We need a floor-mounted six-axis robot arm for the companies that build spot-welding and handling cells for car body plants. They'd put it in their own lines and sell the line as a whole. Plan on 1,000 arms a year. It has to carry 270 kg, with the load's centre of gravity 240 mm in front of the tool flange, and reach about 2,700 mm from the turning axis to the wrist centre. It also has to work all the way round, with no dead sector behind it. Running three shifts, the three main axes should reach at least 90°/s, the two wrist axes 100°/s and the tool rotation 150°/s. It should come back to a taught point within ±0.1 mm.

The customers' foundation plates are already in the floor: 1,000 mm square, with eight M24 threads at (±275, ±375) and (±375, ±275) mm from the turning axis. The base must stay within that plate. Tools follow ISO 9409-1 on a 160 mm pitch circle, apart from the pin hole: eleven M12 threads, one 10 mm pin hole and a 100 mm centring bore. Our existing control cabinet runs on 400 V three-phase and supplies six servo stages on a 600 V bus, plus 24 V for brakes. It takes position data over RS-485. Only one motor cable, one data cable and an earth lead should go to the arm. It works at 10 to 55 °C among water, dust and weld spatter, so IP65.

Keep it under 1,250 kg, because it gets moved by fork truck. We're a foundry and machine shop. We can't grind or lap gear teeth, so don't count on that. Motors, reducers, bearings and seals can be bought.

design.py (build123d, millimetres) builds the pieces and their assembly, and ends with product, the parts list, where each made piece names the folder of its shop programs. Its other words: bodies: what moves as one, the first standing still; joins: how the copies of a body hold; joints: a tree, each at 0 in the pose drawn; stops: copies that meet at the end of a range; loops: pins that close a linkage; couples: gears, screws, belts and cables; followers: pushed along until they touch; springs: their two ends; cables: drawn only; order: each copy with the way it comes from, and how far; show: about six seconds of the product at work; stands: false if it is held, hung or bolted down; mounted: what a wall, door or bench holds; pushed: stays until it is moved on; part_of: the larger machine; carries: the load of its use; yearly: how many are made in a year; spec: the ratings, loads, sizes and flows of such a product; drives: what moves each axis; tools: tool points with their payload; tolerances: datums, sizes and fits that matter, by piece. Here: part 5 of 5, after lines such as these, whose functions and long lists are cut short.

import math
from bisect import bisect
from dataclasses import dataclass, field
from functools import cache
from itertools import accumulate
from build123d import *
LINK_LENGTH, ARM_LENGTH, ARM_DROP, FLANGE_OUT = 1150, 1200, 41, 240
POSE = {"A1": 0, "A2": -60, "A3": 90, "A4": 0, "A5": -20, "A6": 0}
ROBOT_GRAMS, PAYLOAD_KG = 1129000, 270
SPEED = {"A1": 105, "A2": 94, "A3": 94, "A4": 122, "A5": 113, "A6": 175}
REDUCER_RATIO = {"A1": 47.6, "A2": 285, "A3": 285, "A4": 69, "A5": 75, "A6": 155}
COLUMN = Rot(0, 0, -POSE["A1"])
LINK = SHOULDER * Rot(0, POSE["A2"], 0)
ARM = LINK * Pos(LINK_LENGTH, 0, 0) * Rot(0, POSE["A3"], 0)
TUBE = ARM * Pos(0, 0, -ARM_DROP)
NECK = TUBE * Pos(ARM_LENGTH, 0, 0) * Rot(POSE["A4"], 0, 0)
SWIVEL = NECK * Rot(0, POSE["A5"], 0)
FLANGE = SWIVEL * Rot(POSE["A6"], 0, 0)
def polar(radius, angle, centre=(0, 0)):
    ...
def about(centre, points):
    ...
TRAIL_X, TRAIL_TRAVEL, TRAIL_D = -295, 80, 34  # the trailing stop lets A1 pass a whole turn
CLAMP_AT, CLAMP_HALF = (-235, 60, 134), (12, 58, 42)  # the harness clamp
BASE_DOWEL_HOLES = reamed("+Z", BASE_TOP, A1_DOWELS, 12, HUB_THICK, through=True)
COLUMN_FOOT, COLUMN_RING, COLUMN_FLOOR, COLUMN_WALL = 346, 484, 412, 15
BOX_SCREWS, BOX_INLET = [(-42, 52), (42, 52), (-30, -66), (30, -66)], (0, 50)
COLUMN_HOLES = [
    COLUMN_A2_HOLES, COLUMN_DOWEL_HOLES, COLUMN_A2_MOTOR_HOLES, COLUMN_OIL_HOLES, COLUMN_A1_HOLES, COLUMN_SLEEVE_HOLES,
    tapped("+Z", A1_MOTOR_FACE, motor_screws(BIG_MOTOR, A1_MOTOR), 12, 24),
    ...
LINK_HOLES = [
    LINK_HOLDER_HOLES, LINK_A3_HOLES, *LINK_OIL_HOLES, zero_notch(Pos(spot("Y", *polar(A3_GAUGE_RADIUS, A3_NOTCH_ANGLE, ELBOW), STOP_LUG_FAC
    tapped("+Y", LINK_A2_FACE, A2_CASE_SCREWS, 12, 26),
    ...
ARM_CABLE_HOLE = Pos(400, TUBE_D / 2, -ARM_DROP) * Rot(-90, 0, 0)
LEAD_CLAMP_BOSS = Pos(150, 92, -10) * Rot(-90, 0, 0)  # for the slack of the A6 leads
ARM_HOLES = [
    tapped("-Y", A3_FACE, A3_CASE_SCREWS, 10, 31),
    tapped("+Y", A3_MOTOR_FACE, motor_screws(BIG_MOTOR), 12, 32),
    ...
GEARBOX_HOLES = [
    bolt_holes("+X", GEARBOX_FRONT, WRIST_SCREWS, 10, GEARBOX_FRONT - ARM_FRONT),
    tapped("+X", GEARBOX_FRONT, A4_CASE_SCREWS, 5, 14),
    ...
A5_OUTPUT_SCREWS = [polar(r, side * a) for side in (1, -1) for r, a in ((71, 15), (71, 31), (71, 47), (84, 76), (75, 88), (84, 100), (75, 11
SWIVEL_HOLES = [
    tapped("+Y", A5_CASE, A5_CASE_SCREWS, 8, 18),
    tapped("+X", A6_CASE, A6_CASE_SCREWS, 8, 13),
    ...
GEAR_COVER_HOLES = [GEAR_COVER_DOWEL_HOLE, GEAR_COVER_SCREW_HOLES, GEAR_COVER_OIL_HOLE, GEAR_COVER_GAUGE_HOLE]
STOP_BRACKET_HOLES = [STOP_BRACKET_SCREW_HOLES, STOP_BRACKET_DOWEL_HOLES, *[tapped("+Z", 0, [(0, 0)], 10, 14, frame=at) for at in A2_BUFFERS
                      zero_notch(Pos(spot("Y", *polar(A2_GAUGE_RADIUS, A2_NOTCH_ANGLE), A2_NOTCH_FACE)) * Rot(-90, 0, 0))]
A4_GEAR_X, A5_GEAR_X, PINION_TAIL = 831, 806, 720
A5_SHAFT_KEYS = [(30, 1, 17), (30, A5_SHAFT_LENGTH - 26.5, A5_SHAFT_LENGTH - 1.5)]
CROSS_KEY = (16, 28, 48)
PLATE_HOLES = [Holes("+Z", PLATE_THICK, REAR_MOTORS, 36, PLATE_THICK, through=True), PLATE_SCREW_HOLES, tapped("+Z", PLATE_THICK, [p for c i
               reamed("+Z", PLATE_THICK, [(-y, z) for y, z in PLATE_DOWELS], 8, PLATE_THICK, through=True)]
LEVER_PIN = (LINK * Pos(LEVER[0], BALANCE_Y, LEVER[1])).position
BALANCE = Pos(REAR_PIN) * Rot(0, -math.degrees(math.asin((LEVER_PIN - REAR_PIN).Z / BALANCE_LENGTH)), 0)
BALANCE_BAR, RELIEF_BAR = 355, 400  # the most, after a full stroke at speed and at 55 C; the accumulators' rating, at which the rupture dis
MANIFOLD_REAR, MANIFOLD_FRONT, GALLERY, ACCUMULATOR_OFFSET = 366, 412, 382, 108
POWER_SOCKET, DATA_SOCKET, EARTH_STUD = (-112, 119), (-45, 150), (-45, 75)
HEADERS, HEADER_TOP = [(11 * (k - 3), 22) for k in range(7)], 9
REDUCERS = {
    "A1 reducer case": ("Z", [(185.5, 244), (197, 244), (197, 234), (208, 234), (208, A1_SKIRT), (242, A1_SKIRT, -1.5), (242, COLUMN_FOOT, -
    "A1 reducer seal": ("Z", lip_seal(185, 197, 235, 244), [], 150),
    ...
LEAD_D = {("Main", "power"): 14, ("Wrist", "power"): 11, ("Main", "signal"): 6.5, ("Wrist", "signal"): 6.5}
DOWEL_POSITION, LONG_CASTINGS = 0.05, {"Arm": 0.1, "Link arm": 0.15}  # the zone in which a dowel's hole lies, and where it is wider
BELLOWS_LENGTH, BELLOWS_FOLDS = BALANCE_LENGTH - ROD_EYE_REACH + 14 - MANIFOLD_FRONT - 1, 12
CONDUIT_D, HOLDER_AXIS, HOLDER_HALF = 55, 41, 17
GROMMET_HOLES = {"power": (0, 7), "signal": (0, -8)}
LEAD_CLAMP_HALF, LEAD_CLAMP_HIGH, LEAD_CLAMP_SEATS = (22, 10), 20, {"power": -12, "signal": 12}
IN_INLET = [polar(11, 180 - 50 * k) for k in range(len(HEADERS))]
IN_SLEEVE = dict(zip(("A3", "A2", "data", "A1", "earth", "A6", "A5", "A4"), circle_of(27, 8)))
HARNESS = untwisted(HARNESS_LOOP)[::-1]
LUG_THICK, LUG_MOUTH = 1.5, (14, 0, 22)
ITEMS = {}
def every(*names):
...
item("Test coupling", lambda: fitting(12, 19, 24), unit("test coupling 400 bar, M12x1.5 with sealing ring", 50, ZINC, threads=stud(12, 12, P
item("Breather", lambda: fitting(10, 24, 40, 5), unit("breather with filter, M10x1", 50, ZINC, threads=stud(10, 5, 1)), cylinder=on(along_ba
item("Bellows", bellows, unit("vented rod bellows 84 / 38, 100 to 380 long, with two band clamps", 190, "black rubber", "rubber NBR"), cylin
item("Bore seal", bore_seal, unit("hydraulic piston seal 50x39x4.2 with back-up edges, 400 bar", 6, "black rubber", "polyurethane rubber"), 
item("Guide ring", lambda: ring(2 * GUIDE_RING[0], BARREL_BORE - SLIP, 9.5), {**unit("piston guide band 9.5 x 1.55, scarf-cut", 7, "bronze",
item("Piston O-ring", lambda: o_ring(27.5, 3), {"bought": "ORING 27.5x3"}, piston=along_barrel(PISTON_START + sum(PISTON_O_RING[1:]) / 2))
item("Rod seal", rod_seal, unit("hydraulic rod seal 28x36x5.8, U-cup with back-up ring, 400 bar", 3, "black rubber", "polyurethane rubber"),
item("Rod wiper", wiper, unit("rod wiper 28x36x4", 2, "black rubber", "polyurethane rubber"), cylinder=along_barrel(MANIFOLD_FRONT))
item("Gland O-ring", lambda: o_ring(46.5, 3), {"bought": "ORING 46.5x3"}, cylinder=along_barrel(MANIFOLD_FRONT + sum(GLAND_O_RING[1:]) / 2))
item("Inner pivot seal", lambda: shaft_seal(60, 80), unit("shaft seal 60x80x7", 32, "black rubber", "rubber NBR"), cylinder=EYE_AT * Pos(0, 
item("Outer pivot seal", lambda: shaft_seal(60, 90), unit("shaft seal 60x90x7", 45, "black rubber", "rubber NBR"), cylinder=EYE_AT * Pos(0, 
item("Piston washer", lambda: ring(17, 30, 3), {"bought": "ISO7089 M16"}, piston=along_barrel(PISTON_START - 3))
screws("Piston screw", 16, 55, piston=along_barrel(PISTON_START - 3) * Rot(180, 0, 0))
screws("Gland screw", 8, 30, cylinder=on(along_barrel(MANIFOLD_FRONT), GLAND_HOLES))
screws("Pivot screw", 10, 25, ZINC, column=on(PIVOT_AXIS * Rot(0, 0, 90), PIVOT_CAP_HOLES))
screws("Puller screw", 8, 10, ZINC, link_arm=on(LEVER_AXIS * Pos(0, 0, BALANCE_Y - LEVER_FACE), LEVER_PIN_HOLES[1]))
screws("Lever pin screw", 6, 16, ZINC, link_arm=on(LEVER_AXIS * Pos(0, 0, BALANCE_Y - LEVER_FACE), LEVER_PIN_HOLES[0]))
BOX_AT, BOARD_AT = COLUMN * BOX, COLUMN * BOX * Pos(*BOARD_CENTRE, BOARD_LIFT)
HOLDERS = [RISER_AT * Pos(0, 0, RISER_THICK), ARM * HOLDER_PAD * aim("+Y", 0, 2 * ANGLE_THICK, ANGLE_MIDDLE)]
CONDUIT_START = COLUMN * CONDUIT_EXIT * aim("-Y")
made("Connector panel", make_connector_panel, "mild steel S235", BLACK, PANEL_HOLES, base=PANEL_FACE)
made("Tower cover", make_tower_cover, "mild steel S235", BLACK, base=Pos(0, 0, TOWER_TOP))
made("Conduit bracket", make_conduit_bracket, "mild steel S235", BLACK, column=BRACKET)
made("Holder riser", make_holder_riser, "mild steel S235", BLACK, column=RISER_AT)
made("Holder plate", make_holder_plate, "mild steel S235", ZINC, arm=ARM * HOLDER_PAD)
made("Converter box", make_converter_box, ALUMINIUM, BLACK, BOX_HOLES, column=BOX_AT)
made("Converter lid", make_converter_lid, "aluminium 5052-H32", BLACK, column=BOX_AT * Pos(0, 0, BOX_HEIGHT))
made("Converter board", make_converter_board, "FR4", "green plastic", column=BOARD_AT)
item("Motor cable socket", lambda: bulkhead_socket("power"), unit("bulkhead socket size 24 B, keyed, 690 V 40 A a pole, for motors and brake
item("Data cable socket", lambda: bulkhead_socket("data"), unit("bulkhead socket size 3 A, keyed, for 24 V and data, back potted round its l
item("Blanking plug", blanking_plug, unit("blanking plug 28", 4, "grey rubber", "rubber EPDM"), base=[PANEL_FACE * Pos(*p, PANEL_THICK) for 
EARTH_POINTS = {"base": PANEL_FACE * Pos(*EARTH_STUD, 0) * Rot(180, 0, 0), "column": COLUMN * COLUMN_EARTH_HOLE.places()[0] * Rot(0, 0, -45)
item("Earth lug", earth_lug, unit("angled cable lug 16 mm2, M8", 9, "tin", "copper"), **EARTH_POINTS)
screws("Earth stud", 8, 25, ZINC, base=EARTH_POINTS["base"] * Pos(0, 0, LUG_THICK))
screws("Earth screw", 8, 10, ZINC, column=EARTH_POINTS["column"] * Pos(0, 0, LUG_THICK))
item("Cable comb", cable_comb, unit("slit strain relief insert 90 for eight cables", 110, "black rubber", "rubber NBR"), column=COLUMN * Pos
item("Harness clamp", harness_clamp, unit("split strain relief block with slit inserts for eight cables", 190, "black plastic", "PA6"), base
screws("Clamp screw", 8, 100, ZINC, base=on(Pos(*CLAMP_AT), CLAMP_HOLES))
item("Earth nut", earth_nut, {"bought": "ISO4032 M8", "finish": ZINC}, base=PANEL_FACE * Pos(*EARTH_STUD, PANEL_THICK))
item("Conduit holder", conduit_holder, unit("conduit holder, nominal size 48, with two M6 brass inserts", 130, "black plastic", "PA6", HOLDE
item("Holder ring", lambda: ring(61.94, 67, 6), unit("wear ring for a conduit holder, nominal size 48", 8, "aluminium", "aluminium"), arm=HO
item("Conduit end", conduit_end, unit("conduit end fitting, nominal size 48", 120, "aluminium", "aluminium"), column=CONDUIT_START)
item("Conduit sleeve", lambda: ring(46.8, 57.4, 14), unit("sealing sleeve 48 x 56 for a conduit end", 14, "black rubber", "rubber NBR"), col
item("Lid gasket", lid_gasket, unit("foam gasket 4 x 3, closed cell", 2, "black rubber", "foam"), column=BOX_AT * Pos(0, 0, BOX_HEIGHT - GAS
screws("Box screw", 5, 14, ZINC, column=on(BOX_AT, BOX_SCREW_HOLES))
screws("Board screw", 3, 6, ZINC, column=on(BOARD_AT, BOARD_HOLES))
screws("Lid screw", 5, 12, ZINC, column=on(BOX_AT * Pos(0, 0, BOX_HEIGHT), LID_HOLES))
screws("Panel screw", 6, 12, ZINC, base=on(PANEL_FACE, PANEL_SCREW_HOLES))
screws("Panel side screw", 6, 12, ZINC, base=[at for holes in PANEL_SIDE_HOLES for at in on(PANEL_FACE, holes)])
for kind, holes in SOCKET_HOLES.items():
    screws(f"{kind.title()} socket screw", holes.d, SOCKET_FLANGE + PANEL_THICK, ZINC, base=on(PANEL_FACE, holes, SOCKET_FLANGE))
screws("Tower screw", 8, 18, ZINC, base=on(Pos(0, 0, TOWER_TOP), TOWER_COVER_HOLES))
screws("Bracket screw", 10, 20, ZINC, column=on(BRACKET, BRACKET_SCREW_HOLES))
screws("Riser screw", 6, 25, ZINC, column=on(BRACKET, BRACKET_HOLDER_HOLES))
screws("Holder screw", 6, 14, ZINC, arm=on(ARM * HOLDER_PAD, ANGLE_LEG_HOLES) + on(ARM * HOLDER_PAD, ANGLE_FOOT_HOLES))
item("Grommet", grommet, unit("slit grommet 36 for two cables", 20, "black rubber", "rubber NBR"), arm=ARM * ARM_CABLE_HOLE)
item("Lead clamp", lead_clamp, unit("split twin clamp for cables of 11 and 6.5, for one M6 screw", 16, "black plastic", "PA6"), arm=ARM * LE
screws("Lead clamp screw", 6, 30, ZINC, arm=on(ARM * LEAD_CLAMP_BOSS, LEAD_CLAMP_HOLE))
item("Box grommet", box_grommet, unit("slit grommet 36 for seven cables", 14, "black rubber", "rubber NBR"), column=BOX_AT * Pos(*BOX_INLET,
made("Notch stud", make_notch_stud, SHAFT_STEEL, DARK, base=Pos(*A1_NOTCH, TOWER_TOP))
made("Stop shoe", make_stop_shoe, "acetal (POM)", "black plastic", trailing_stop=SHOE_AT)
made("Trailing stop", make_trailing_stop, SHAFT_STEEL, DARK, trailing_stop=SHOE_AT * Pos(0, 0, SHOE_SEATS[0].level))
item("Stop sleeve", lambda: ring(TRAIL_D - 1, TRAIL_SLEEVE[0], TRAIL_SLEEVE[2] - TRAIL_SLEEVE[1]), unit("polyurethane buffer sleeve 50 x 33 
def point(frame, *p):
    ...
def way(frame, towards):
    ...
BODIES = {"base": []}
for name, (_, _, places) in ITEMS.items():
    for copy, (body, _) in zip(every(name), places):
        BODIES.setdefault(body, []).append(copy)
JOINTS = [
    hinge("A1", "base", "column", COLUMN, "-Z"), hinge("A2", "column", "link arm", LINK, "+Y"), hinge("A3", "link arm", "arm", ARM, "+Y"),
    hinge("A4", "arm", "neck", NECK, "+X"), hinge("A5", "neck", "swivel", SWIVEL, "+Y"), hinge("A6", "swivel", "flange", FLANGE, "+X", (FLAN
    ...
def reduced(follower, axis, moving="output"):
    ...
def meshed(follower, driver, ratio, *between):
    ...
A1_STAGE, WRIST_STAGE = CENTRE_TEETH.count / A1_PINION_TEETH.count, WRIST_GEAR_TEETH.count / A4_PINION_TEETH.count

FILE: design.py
# The nested shafts couple the wrist: the controller adds A4's turn to the A5 and A6 motors, and A5's turn to the A6 motor.
COUPLES = [
    reduced("A1 input", "A1"), meshed("A1 rotor", "A1 input", -A1_STAGE, "A1 pinion-1", "Centre gear-1"),
    reduced("A2 rotor", "A2", "case"), reduced("A3 rotor", "A3"),
    reduced("A4 input", "A4"), meshed("A4 rotor", "A4 input", -WRIST_STAGE, "A4 pinion-1", "A4 gear-1"),
    reduced("A5 input", "A5", "case"), meshed("A5 bevel", "A5 input", 1, "Large bevel gear-1", "Large bevel gear-2"), meshed("A5 rotor", "A5 shaft", -WRIST_STAGE, "A5 pinion-1", "A5 gear-1"),
    reduced("A6 input", "A6"), meshed("second cross shaft", "A6 input", 1, "Small bevel gear-3", "Small bevel gear-4"),
    meshed("idler", "second cross shaft", -1, "Idler gear-1", "Cross shaft-2"), meshed("first cross shaft", "idler", -1, "Cross shaft-1", "Idler gear-1"),
    meshed("A6 shaft", "first bevel", -1, "Small bevel gear-1", "Small bevel gear-2"),
]

LOOPS = [
    {"between": ["piston", "link arm"], "at": point(Pos(LEVER_PIN), 0, 0, 0), "axis": way(LINK, "+Y")},
    {"between": ["A5 shaft", "A5 bevel"], "at": point(A5_AXIS(A5_GEAR_X), 15, 0, sum(A5_SHAFT_KEYS[1][1:]) / 2), "axis": way(NECK, "+X")},
    {"between": ["first bevel", "first cross shaft"], "at": point(CROSS[0], 8, 0, sum(CROSS_KEY[1:]) / 2), "axis": way(NECK, "+Y")},
]

# Torques at the joints are the motor's (28 or 10 Nm rated, 70 or 25 Nm peak) times the whole ratio, at 80 % in the main axes and 72 % in the wrist.
# Stretched out with its payload 240 before the flange the robot asks 12,450 Nm at A2: the counterbalance takes 6,600 and leaves the drive 5,850; leaning back to -140 the drive has 5,940.
# The speeds are reached for a moment in a move, when the motors run above their rated speed.
WHOLE_RATIO = {**REDUCER_RATIO, "A1": REDUCER_RATIO["A1"] * A1_STAGE, "A4": REDUCER_RATIO["A4"] * WRIST_STAGE, "A5": REDUCER_RATIO["A5"] * WRIST_STAGE}
MOTOR_TORQUE = {"Main": 28 * 0.8, "Wrist": 10 * 0.72}
DRIVES = [
    {"joint": axis, "by": MOTOR_COPIES[axis][:2], "rated": (rated := round(MOTOR_TORQUE[MOTOR_PLACES[axis][0]] * WHOLE_RATIO[axis], -1)), "peak": 2.5 * rated, "speed": SPEED[axis], "brake": True,
     **({"with": "A4"} if axis in ("A5", "A6") else {})}  # the A6 motor turns with A5 as well as with A4
    for axis in POSE
]


def rings(size, k):
    return [f"Bearing {size} {which} ring-{k}" for which in ("outer", "inner")]


def pressed(size, k, housing, shaft):
    return [[ring_copy, other, "press"] for ring_copy, other in zip(rings(size, k), (housing, shaft)) if other]


JOINS = [
    *pressed("6004", 1, "Wrist gearbox-1", "A4 pinion-1"), *pressed("6004", 2, "Wrist gearbox-1", "A4 pinion-1"),
    *pressed("6004", 3, "Wrist gearbox-1", "A5 pinion-1"), *pressed("6004", 4, "Wrist gearbox-1", "A5 pinion-1"),
    *pressed("608", 1, None, "Cross shaft-1"), *pressed("608", 2, None, "Cross shaft-2"),  # their outer rings slide into the gear cover
    *pressed("6010", 1, None, "A1 pinion-1"),  # and this one into the rotating column
    *pressed("6806", 1, "A4 reducer input-1", "A5 shaft-1"), *pressed("6209", 1, "Wrist neck-1", "Large bevel gear-1"), *pressed("6805", 1, "Large bevel gear-1", "Small bevel gear-1"),
    *pressed("6205", 1, "Wrist neck-1", "Small bevel gear-2"),
    *pressed("6205", 2, "Swivel housing-1", "Small bevel gear-3"), *pressed("6205", 3, "Swivel housing-1", "Cross shaft-2"),
    *pressed("6001", 1, "Idler gear-1", "Idler pin-1"), *pressed("6001", 2, "Idler gear-1", "Idler pin-1"), *pressed("22210", 1, "Cylinder eye-1", "Pivot pin-1"),
    *[[a, b, "press"] for a, b in (
        ("A4 gear-1", "A4 reducer input-1"), ("A5 gear-1", "A5 shaft-1"), ("Large bevel gear-2", "A5 reducer input-1"),
        ("Coupling sleeve-1", "A6 shaft-1"), ("Small bevel gear-1", "A6 shaft-1"), ("Small bevel gear-4", "A6 reducer input-1"),
        ("Inner pivot seal-1", "Cylinder eye-1"), ("Outer pivot seal-1", "Cylinder eye-1"), ("Idler pin-1", "Swivel housing-1"), ("Pivot pin-1", "Rotating column-1"), ("Cross shaft seal-1", "Wrist neck-1"), ("Swivel seal-1", "Swivel housing-1"),
        ("Notch stud-1", "Base frame-1"), ("Stop shoe-1", "Trailing stop-1"), ("Stop sleeve-1", "Trailing stop-1"), ("Cover dowel-1", "Swivel housing-1"), ("Flange dowel-1", "Tool flange-1"), *[(copy, "Arm-1") for copy in every("Plate dowel")],
        ("Conduit sleeve-1", "Rotating column-1"), ("Conduit end-1", "Conduit sleeve-1"), ("Grommet-1", "Arm-1"), ("Box grommet-1", "Converter box-1"), ("Holder ring-1", "Conduit holder-2"), ("Cable comb-1", "Cable sleeve-1"),
        *zip(every("Reducer dowel"), ["Base frame-1", "Rotating column-1", "Link arm-1", "Link arm-1"]), *zip(every("Diamond pin"), ["Wrist gearbox-1", "Wrist gearbox-1", "Arm-1"]),
        *[(copy, "A2 reducer case-1") for copy in every("Stop bracket dowel", "Stop bracket pin")],
        *[(copy, "Wrist gearbox-1") for copy in every("Pinion seal", "Wrist dowel")],
        *[(copy, "Connector panel-1") for copy in every("Blanking plug")])],
    ["Pinion circlip-1", "A4 pinion-1", "snap"], ["Pinion circlip-2", "A5 pinion-1", "snap"],
    ["Cylinder barrel-1", "Cylinder eye-1", "weld"], ["Cylinder barrel-1", "Manifold-1", "weld"], ["Bellows-1", "Gland-1", "clamp"],
    *[[f"Shaft hub-{k}", f"Shaft tube-{(k + 1) // 2}", "weld"] for k in (1, 2, 3, 4)],
]


def put(names, frame=None, towards="+Z", travel=60):
    """A step of assembly: a name without a number stands for all its copies."""
    names = [copy for name in ([names] if isinstance(names, str) else names) for copy in (every(name) if name in ITEMS else [name])]
    return {"put": names} if frame is None else {"put": names, "from": way(frame, towards), "travel": travel}


def each(name, travel=40, only=None):
    """A step for each copy that comes along its own axis."""
    return [put(copy, at, "+Z", travel) for k, (copy, (_, at)) in enumerate(zip(every(name), ITEMS[name][2]), 1) if only is None or k in only]


def from_the_side(name, axis, length):
    """Screws in a ring that have a wider part in front of them: each comes in toward the axis, and then goes into its hole."""
    def outward(at):
        p = (axis.inverse() * at).position
        return Vector(way(axis, (0, p.Y, p.Z)))
    return [{"put": [copy], "path": [list(Vector(way(axis, "+X")) * length), list(outward(at) * 110)]} for copy, (_, at) in zip(every(name), ITEMS[name][2])]


def group(name, *steps):
    return {"group": name, "steps": list(steps)}


def reducer(axis):
    return [f"{name}-1" for name in REDUCERS if name.startswith(axis)]


def sealed(copies):
    """The steps that lay a bought unit on the bench, its O-rings into their grooves and its plugs into their ports."""
    plugs = [plug for copy in copies for plug in PORT_PLUGS.get(copy.removesuffix("-1"), ())]
    return [put(copies), *[put(O_RINGS[copy][0], *O_RINGS[copy][1:], 30) for copy in copies if copy in O_RINGS], *[step for step in each("Drain plug", 20) if step["put"][0] in plugs]]


def motor_in(axis, *more):
    """The motor along its axis, its four screws and its two plugs."""
    at = MOTOR_PLACES[axis][1]
    return [group(f"{axis} motor", *sealed(MOTOR_COPIES[axis]), *more), put(f"@{axis} motor", at, "+Z", 420 if axis == "A1" else 260), put(SCREW_COPIES[axis], at, "+Z", 48),
            *[put(copy, PLUG_ENDS[axis, lead], "+Z", 14) for copy, lead in zip(PLUG_COPIES[axis], ("power", "signal"))]]


def keys_in(name, *numbers):
    """A step for each of these keys, which is laid into its seat from the side."""
    return [put(f"{name}-{k}", ITEMS[name][2][k - 1][1], "+X", 10) for k in numbers]


def wound(name):
    return {"put": [name], "in_place": "opened"}


A6_MOTOR_GROUP, *A6_MOTOR_IN = motor_in("A6")
ORDER = [
    group("A1 gear unit", *sealed(reducer("A1")), put("Centre gear", COLUMN), put("Centre gear screw", COLUMN)),

    group("turntable", put("Rotating column"), *each("Oil plug", 20, (1, 2)), put("Cable sleeve", COLUMN, "-Z", 80), put("Sleeve screw", COLUMN, "-Z", 20), put("@A1 gear unit", COLUMN, "-Z", 110),
          put("Stop lug", COLUMN, "-Z"), put(["A1 case screw", "Stop lug screw"], COLUMN, "-Z", 140)),
    group("pedestal", put("Base frame"), put("Notch stud", FLOOR, "+Z", 20), put("Stop shoe", FLOOR, "+Z", 40), put("Stop sleeve", FLOOR, "+X", 120), put("Trailing stop", FLOOR, "+Z", 170), put("Tower cover", FLOOR), put("Tower screw", FLOOR),
          *each("Reducer dowel", 40, (1,)), put("@turntable", FLOOR, "+Z", 140), put("A1 output screw", FLOOR, "-Z", 70), put("Harness clamp", FLOOR, "-Z", 180), put("Clamp screw", FLOOR, "-Z", 110)),
    put("@pedestal"), put("Floor washer", FLOOR), put("Floor bolt", FLOOR, "+Z", 75),
    put("Cable comb", COLUMN, "+Z", 30), put("Earth lug-2", COLUMN, "+Z", 10), put("Earth screw", COLUMN, "+Z", 20),
    group("A1 pinion", put("A1 pinion"), put(rings("6010", 1), COLUMN, "+Z", 90)),
    *motor_in("A1", put("@A1 pinion", COLUMN, "-Z", 70), put("Pinion screw", COLUMN, "-Z", 100)),
    *[group(f"{axis} gear unit", *sealed(reducer(axis))) for axis in ("A2", "A3", "A4")],
    group("link arm", put("Link arm"), *each("Oil plug", 20, (3, 4)), *each("Reducer dowel", 40, (3, 4)), put("@A2 gear unit", LINK, "+Y"), *each("Stop bracket dowel"), *each("Stop bracket pin"), put("Stop bracket", LINK, "+Y"),
          put(["A2 case screw", "Stop bracket screw"], LINK, "+Y", 150), *each("Buffer", 20, (1, 2))),
    *each("Reducer dowel", 40, (2,)), put("@link arm", COLUMN, "-Y", 300), put("A2 output screw", COLUMN, "+Y", 70), *motor_in("A2"),
    group("arm", put("Arm"), put("@A3 gear unit", ARM, "-Y", 200), put("A3 case screw", ARM, "-Y", 120), *each("Buffer", 20, (3, 4))),
    put("@arm", ARM, "+Y", 120), put("A3 output screw", LINK, "-Y", 90), *motor_in("A3"),

    group("A6 shaft", put("A6 shaft"), *keys_in("Key 5x5", 2), put("Small bevel gear-1", NECK, "+X"), put(rings("6805", 1), NECK, "-X", 400)),
    group("nested shafts", put("A5 shaft"), *keys_in("Key 8x5x25", 1), put("Large bevel gear-1", NECK, "+X"), put(rings("6209", 1), NECK, "-X", 360), put("@A6 shaft", NECK, "+X", 420)),
    group("first bevel", put("Small bevel gear-2"), put(rings("6205", 1), SWIVEL, "-Y", 30)),
    group("second bevel", put("Small bevel gear-3"), put(rings("6205", 2), SWIVEL, "-Y", 30)),
    group("first cross shaft", put("Cross shaft-1"), *keys_in("Key 5x5", 3), put(rings("608", 1), SWIVEL, "-Y", 12)),
    group("second cross shaft", put("Cross shaft-2"), *keys_in("Key 5x5", 4), put(rings("6205", 3), SWIVEL, "+Y", 80), put(rings("608", 2), SWIVEL, "-Y", 12)),
    group("idler", put("Idler gear"), put(rings("6001", 1), SWIVEL, "+Y", 20), put("Idler shim", SWIVEL, "-Y", 20), put(rings("6001", 2), SWIVEL, "-Y", 20)),
    group("A5 gear unit", *sealed(reducer("A5")), put("Large bevel gear-2", NECK, "-Y")),
    group("A6 input shaft", put("A6 reducer input"), put("Small bevel gear-4", SWIVEL, "-X")),
    group("A6 gear unit", *sealed(reducer("A6")[:-1]), put("@A6 input shaft", SWIVEL, "-X")),
    group("tool flange", put("Tool flange"), *each("Flange dowel", 30)),
    group("gearbox", put("Wrist gearbox"), put(rings("6004", 2) + rings("6004", 4), TUBE, "+X", 70), put(["A4 pinion", "A5 pinion"], TUBE, "+X", 150),
          put(rings("6004", 1) + rings("6004", 3), TUBE, "-X"), put("Pinion circlip", TUBE, "-X"), put("Pinion seal", TUBE, "-X"),
          put(["Wrist dowel-1", "Diamond pin-1"], TUBE, "-X", 30), put(["Wrist dowel-2", "Diamond pin-2"], TUBE, "+X", 30), *each("Drain plug", 20, (1, 2))),
    A6_MOTOR_GROUP, group("swivel", put("Swivel housing"), *each("A5 buffer", 12)),
    group("wrist", put("Wrist neck"), put("@nested shafts", NECK, "-X", 270), put("Neck spacer", NECK, "-X", 350), put("@first bevel", NECK, "-Y", 70), put("Cross shaft seal-1", NECK, "-Y", 20),
          put("@A4 gear unit", NECK, "-X", 180), *from_the_side("Neck screw", NECK, 45), put(rings("6806", 1), NECK, "-X", 100), put("Gear spacer", NECK, "-X", 90), put("A4 gear", NECK, "-X", 80),
          *keys_in("Key 8x5x16", 1), put("A5 gear", NECK, "-X"), *keys_in("Key 5x5", 1), put("Coupling sleeve", NECK, "-X", 40), put("@gearbox", NECK, "-X", 130), put("A4 case screw", TUBE, "+X", 50), *A6_MOTOR_IN,
          put("@swivel", SWIVEL, "+X", 240), put("@A5 gear unit", NECK, "+Y", 90),
          *[{"put": [copy], "path": [point(COLUMN, 0, -34, 0), [150 * v for v in way(NECK, "+Z" if z > 20 else "-Z")]]} for copy, (_, z) in zip(every("A5 output screw"), A5_OUTPUT_SCREWS)],
          put("A5 cover", SWIVEL, "+Y"), put("A5 case screw", SWIVEL, "+Y", 70), put("Swivel seal", SWIVEL, "-Y"), put("@second bevel", SWIVEL, "-Y", 110), put("Bearing spacer", SWIVEL, "-Y", 70),
          put("@first cross shaft", SWIVEL, "-Y", 110), put("@second cross shaft", SWIVEL, "-Y", 110), put("Idler pin", SWIVEL, "-Y"), put("@idler", SWIVEL, "-Y", 40),
          put("Cover dowel", SWIVEL, "-Y", 30), put("Gear cover", SWIVEL, "-Y"), put("Gear cover screw", SWIVEL, "-Y"), *each("Oil plug", 20, (5, 6)),
          put("@A6 gear unit", SWIVEL, "+X"), put("A6 case screw", SWIVEL, "+X"), put("@tool flange", SWIVEL, "+X"), put("Flange screw", SWIVEL, "+X")),
    put("@wrist", TUBE, "+X", 340), *from_the_side("Wrist screw", TUBE, 172),
    *[step for k in (1, 2) for step in (group(f"connecting shaft {k}", put(f"Shaft tube-{k}"), put(f"Shaft hub-{2 * k - 1}", TUBE, "-X", 20), put(f"Shaft hub-{2 * k}", TUBE, "+X", 20)), put(f"@connecting shaft {k}", TUBE, "-X", 980))],
    put(["Plate dowel", "Diamond pin-3"], TUBE, "-X", 30), put("Motor plate", TUBE, "-X"), put("Motor plate screw", TUBE, "-X"), *motor_in("A4"), *motor_in("A5"),

    group("piston", put("Piston"), *map(wound, every("Bore seal", "Guide ring", "Piston O-ring")), put("Piston rod", BALANCE, "+X"), put("Piston washer", BALANCE, "-X", 10), put("Piston screw", BALANCE, "-X", 70)),
    group("gland", put("Gland"), *map(wound, every("Gland O-ring", "Rod seal", "Rod wiper"))),
    group("counterbalance", put("Cylinder barrel"), put("Cylinder eye", BALANCE, "-X"), put("Manifold", BALANCE, "+X"), put("@piston", BALANCE, "+X", 320), put("@gland", BALANCE, "+X", 220),
          put("Gland screw", BALANCE, "+X"), put("Bellows", BALANCE, "+X", 200), put(["Rod eye", "Rod eye ball"], BALANCE, "+X"), put("Accumulator", BALANCE, "-X", 30),
          *each("Pressure gauge"), *each("Filling valve"), *each("Test coupling"), *each("Breather"), *each("Oil plug", 20, (7,)),
          put(rings("22210", 1), BALANCE, "-Y"), put("Outer pivot seal", BALANCE, "-Y", 20), put("Inner pivot seal", BALANCE, "+Y", 20)),
    put("Pivot pin", COLUMN, "-Y", 100), put("Pivot spacer", COLUMN, "-Y", 90), put("Lever spacer-2", LINK, "-Y", 160),
    put("@counterbalance", COLUMN, "-Y", 320) | {"turn": {"at": point(BALANCE, 0, 0, 0), "axis": way(BALANCE, "-Y"), "angle": 22}}, put("Pivot cap", COLUMN, "-Y"), put("Pivot screw", COLUMN, "-Y"),
    put("Lever spacer-1", LINK, "-Y", 90), put("Lever pin", LINK, "-Y", 180), put(["Lever pin screw", "Puller screw"], LINK, "-Y"),

    group("panel", put("Connector panel"), put("Earth lug-1", PANEL_FACE, "-Z", 10), put("Earth stud", PANEL_FACE, "-Z", 30), put(["Motor cable socket", "Data cable socket", "Blanking plug", "Earth nut"], PANEL_FACE), put(["Power socket screw", "Data socket screw"], PANEL_FACE)),
    put("@panel", PANEL_FACE), put("Panel screw", PANEL_FACE), *each("Panel side screw", 20), *each("Zeroing cartridge", 30), *each("Long zeroing cartridge", 80),
    group("converter box", put("Converter box"), put("Converter board", BOX_AT), put("Board screw", BOX_AT), put("Lid gasket", BOX_AT)),
    put("@converter box", BOX_AT, "+Z", 20), put("Box grommet", BOX_AT, "+Z", 20), put("Box screw", BOX_AT, "+Z", 14), put("Converter lid", BOX_AT, "+Z", 10), put("Lid screw", BOX_AT, "+Z", 14),
    put("Conduit sleeve", CONDUIT_START, "+Z", 30), put("Conduit end", CONDUIT_START, "+Z", 30), put("Conduit bracket", COLUMN, "-Y"), put("Bracket screw", COLUMN, "-Y"),
    put("Holder riser", COLUMN, "-Y", 120), put("Conduit holder-1", COLUMN, "-Y", 120), *each("Riser screw", 30),
    group("upper holder", put("Holder plate"), put("Conduit holder-2", HOLDERS[1]), put("Holder ring", HOLDERS[1], "-X", 20), *each("Holder screw", 24, (1, 2))), put("@upper holder", ARM), *each("Holder screw", 24, (3, 4)), *each("Grommet"),
    *each("Lead clamp"), *each("Lead clamp screw"),
]


def via(body, frame, p, towards):
    return [body, point(frame, *p), way(frame, towards)]


def side_by_side(path, offset):
    """A lead's way in a bundle: the bundle's own, moved aside by offset without twisting."""
    across, out = Vector(0.1, 0.2, 1), []
    for body, p, towards in path:
        ahead = Vector(towards)
        across = (across - ahead * across.dot(ahead)).normalized()
        out.append([body, point(Pos(Vector(p) + across * offset[0] + ahead.cross(across) * offset[1]), 0, 0, 0), towards])
    return out


def backward(path):
    return [[body, p, [-v for v in towards]] for body, p, towards in path[::-1]]


def in_column(*stations):
    return [via("column", COLUMN, p, towards) for p, towards in stations]


def in_arm(*stations):
    return [via("arm", ARM, p, towards) for p, towards in stations]


CONDUIT = [
    *(via("column", CONDUIT_START, (0, 0, z), "+Z") for z in (5, 22)), *in_column(((-338, -284, 474), (0.5, -1, -0.3)), ((-245, -350, 454), (1, -0.25, -0.08))), *(via("column", HOLDERS[0], (x, 0, HOLDER_AXIS), "+X") for x in (-28, 28)),
    *in_column(((130, -356, 488), (1, 0.04, 0.36))), via("link arm", LINK, (30, -318, 2), (1, 0.1, 0)), via("link arm", LINK, (500, -320, 0), "+X"), via("link arm", LINK, (990, -318, 20), (1, -0.1, -0.1)),
    via("link arm", LINK, (1172, -366, -76), (1, 0, -1)), via("arm", ARM, (212, -272, 116), (0.55, 1, 0.18)), via("arm", HOLDERS[1], (0, 0, HOLDER_AXIS), "+X"), via("arm", HOLDERS[1], (30, 0, HOLDER_AXIS), "+X"),
]
ALONG_ARM = in_arm(((282, 40, 118), (-0.35, 1, -0.15)), ((190, 116, 108), (-1, 0.1, 0.1)), ((-60, 116, 122), "-X"))
THROUGH_LINK = [via("column", CONDUIT_START, (0, 0, -70), "+Z"), *CONDUIT]
IN_CONDUIT = {"A3": 0, "A4": 90, "A5": 180, "A6": 270}  # each motor's place round the bundle


def to_a6_motor(k):
    """The slack of the A6 leads lies in a clamped loop outside the arm. With clamp and grommet off it lets the wrist come out until the plugs can be reached,
    and it is drawn back as the wrist goes in: the 150 mm that stay inside are too short to reach a connecting shaft."""
    kind = "power" if k > 0 else "signal"
    return [
        *in_arm(((296 - 7 * k, 50, 98), (0, 1, -0.5)), ((238, 106, 62 + 8 * k), (-1, 0.05, -0.15))),
        *(via("arm", ARM * LEAD_CLAMP_BOSS, (LEAD_CLAMP_SEATS[kind], side * LEAD_CLAMP_HALF[1], LEAD_CLAMP_HIGH / 2), "+Y") for side in (-1, 1)),
        *in_arm(((212, 110, -78 - 8 * k), (1, 0.25, 0.05)), ((346, 176, -46 - 8 * k), (1, 0, 0.15))),
        *(via("arm", ARM * ARM_CABLE_HOLE, (*GROMMET_HOLES[kind], z), "-Z") for z in (6, -16)), *in_arm(((446, 59, -ARM_DROP - 10 * k), "+X")),
    ]


TO_PLUGS = {  # the last stretch of each lead, by the side on which it runs: 1 for power, -1 for the resolver
    "A1": lambda k: in_column(((-215, 128, 520), (-1, 0, 0.3)), ((-325 + 12 * k, 5, 580 - 8 * k), (0, -1, 0.2 - 0.2 * k)), ((-304 - 4 * k, -92 - 6 * k, 634 - 32 * k), (0.4, -0.4, 1))),
    "A2": lambda k: in_column(((20, 120 - 9 * k, 565), (1, 0, 0.6)), ((180, 110, 600 - 9 * k), "+X"), ((222 + 10 * k, 160 - 18 * k, 574 - 15 * k), (0.4, 1, -0.3))),
    "A3": lambda k: in_arm(((-150 + 9 * k, 112, 20), "-Z"), ((-140, 122, -110 + 10 * k), (0.1, 0.4, -1)), ((-115, 200 - 20 * k, -168 + 16 * k), "+Y")),
    "A4": lambda k: in_arm(((-190, 108, 72 + 14 * k), (-1, -0.3, -0.6))),
    "A5": lambda k: in_arm(((-150, 134 + 8 * k, 20), "-Z"), ((-180, 112, -96 + 16 * k), (-0.8, -0.3, -0.6))),
    "A6": to_a6_motor,
}


def from_panel(name, socket, depth):
    """From the back of a socket through the clamp, round the slack turn and up through the hollow A1 axis."""
    x, y = IN_SLEEVE[name]
    return [via("base", PANEL_FACE, (*socket, -depth), "-Z"), *(via("base", HARNESS[0], (x, y, z), "+Z") for z in (-CLAMP_HALF[0], CLAMP_HALF[0])),
            *(via("base", at, (x, y, 0), "+Z") for at in HARNESS[1:]), *(via("column", COLUMN, (x, y, COLUMN_FLOOR + z), "+Z") for z in (-20, 10))]


def from_board(k):
    """From a header of the converter board, through the floor of its box."""
    x, y = HEADERS[k]
    [inlet] = about(BOX_INLET, [IN_INLET[k]])
    return [via("column", BOARD_AT, (x, y, HEADER_TOP), "+Z"), *(via("column", BOX_AT, (*inlet, z), "-Z") for z in (14, -10, -34))]


def lead(axis, kind):
    k, power = list(POSE).index(axis), kind == "power"
    sign = 1 if power else -1
    if power:
        path = from_panel(axis, (POWER_SOCKET[0], POWER_SOCKET[1] + 16 * (k - 2.5)), 22)
        path += in_column(((-25 if axis == "A1" else -40, 95, 492 + 18 * k), (-0.5 + k, 1, 0.2))) if k < 2 else side_by_side(in_column(((-40, -98, 490), (-0.7, -1, 0.2)), ((-170, -126, 490), "-X")), polar(14, IN_CONDUIT[axis]))
    else:
        path = from_board(k) + (in_column(((-300, 105 + 8 * k, 535), (1, 0.5, 0))) * k if k < 2 else in_column(((-300, -10, 545 + 8 * (k - 3)), (0.5, -1, -0.2))))
    if axis in IN_CONDUIT:
        path += side_by_side(THROUGH_LINK + ALONG_ARM * (axis != "A6"), polar(14, IN_CONDUIT[axis] + 45 * (not power)))
    path += TO_PLUGS[axis](sign)[(axis, kind) == ("A1", "signal"):] + [via(MOTOR_PLACES[axis][2], PLUG_ENDS[axis, kind], (0, 0, 0), "-Z")]
    return {"d": LEAD_D[MOTOR_PLACES[axis][0], kind], "finish": "black rubber", "through": path}


# Supply, all from the cabinet, which is left out and whose two-channel stop circuit takes the torque off the drives and drops the brakes:
#   600 V bus, six three-phase servo stages: 20 A rated, 50 A peak for A1 to A3; 8 A rated, 20 A peak for A4 to A6 -> motor cable socket -> one power lead to each motor
#   24 V, 6 A, two brake outputs: a pair of cores in each power lead -> the motor's holding brake
#   24 V, 0.3 A and the data line -> data cable socket -> data lead -> converter board, whose 5 V and 3.3 V rails feed its chips and the zeroing memory
#   converter board, headers J1 to J6 -> one signal lead to each motor's resolver and temperature sensor
#   earth stud -> earth lead -> earth screw in the rotating column; an earth core in each power lead -> the motor and the link that carries it
CABLES = [
    {"d": CONDUIT_D, "finish": "black plastic", "through": CONDUIT},
    *[lead(axis, kind) for axis in POSE for kind in ("power", "signal")],
    {"d": 6.5, "finish": "black rubber", "through": from_panel("data", DATA_SOCKET, 22) + in_column(((-60, 115, 470), (-1, 0.4, 0)), ((-290, 95, 520), (-1, -0.4, 0.4))) + backward(from_board(6))},
    {"d": 7, "finish": "green rubber", "through": [via("base", EARTH_POINTS["base"], LUG_MOUTH, "+Z"), *from_panel("earth", EARTH_STUD, 0)[1:], *in_column(((20, 12, 486), (1, 0.8, 0))), via("column", EARTH_POINTS["column"], LUG_MOUTH, "-Z")]},
]

DOWELLED = {"Base frame": [BASE_DOWEL_HOLES], "Rotating column": COLUMN_HOLES, "Link arm": LINK_HOLES, "Arm": ARM_HOLES, "Wrist gearbox": GEARBOX_HOLES, "Motor plate": PLATE_HOLES,
            "Stop bracket": STOP_BRACKET_HOLES, "Swivel housing": SWIVEL_HOLES, "Gear cover": GEAR_COVER_HOLES}
TOLERANCES = {name: {"features": [{"at": point(at, 0, 0, -5), "d": row.d, "size": "H7", "position": LONG_CASTINGS.get(name, DOWEL_POSITION)}
                                  for row in holes if row.ream for at in row.places()]} for name, holes in DOWELLED.items()}

SHOW = [
    ((50, 20, -15, 0, 75, 0), 1.3), ((50, -25, 5, 0, 90, 180), 1.2), ((-140, -30, -20, 90, 60, -90), 2), ((0, 0, 0, 0, 0, 0), 1.6),
]

product = {
    "name": "Six-axis robot, 270 kg payload, 2,700 mm reach",
    "yearly": 1000,
    "pieces": {name: about_it for name, (_, about_it, _) in ITEMS.items()},
    "bodies": BODIES,
    "joins": JOINS,
    "joints": JOINTS,
    "loops": LOOPS,
    "couples": COUPLES,
    "drives": DRIVES,
    "followers": [{"joint": "trailing stop", "between": ["Stop sleeve-1", "Stop lug-1"], "pushed": True}],
    # The buffers of A1, A2, A3 and A5 meet one to four degrees beyond the controller's ranges, and are not listed.
    "stops": [{"joint": "trailing stop", "at": end * TRAIL_TRAVEL, "between": ["Trailing stop-1", "Base frame-1"]} for end in (1, -1)],
    # The bellows only stretches with the rod; the counterbalance's real spring is the nitrogen in its accumulators
    "springs": [{"copy": "Bellows-1", "from": ["cylinder", point(BALANCE, MANIFOLD_FRONT + 1, 0, 0)], "to": ["piston", point(BALANCE, MANIFOLD_FRONT + 1 + BELLOWS_LENGTH, 0, 0)]}],
    "tools": [{"on": "Tool flange-1", "at": point(FLANGE, FLANGE_OUT, 0, 0), "payload_kg": PAYLOAD_KG}],
    "cables": CABLES,
    "order": ORDER,
    "show": [{"move": dict(zip(POSE, angles)), "seconds": seconds} for angles, seconds in SHOW],
    "stands": False,
    "part_of": "production cell, on whose foundation plate it is bolted",
    "mounted": ["Base frame-1"],
    "carries": [{"on": ["Tool flange-1"], "newtons": round(9.81 * PAYLOAD_KG)}],
    "tolerances": TOLERANCES,
    "spec": {"grams": ROBOT_GRAMS, "volts": 400, "ip": 65, "mates": [["Tool flange-1", "PCD 160"]], "loads": [{"in": "Cylinder barrel-1", "bar": BALANCE_BAR}]},
}
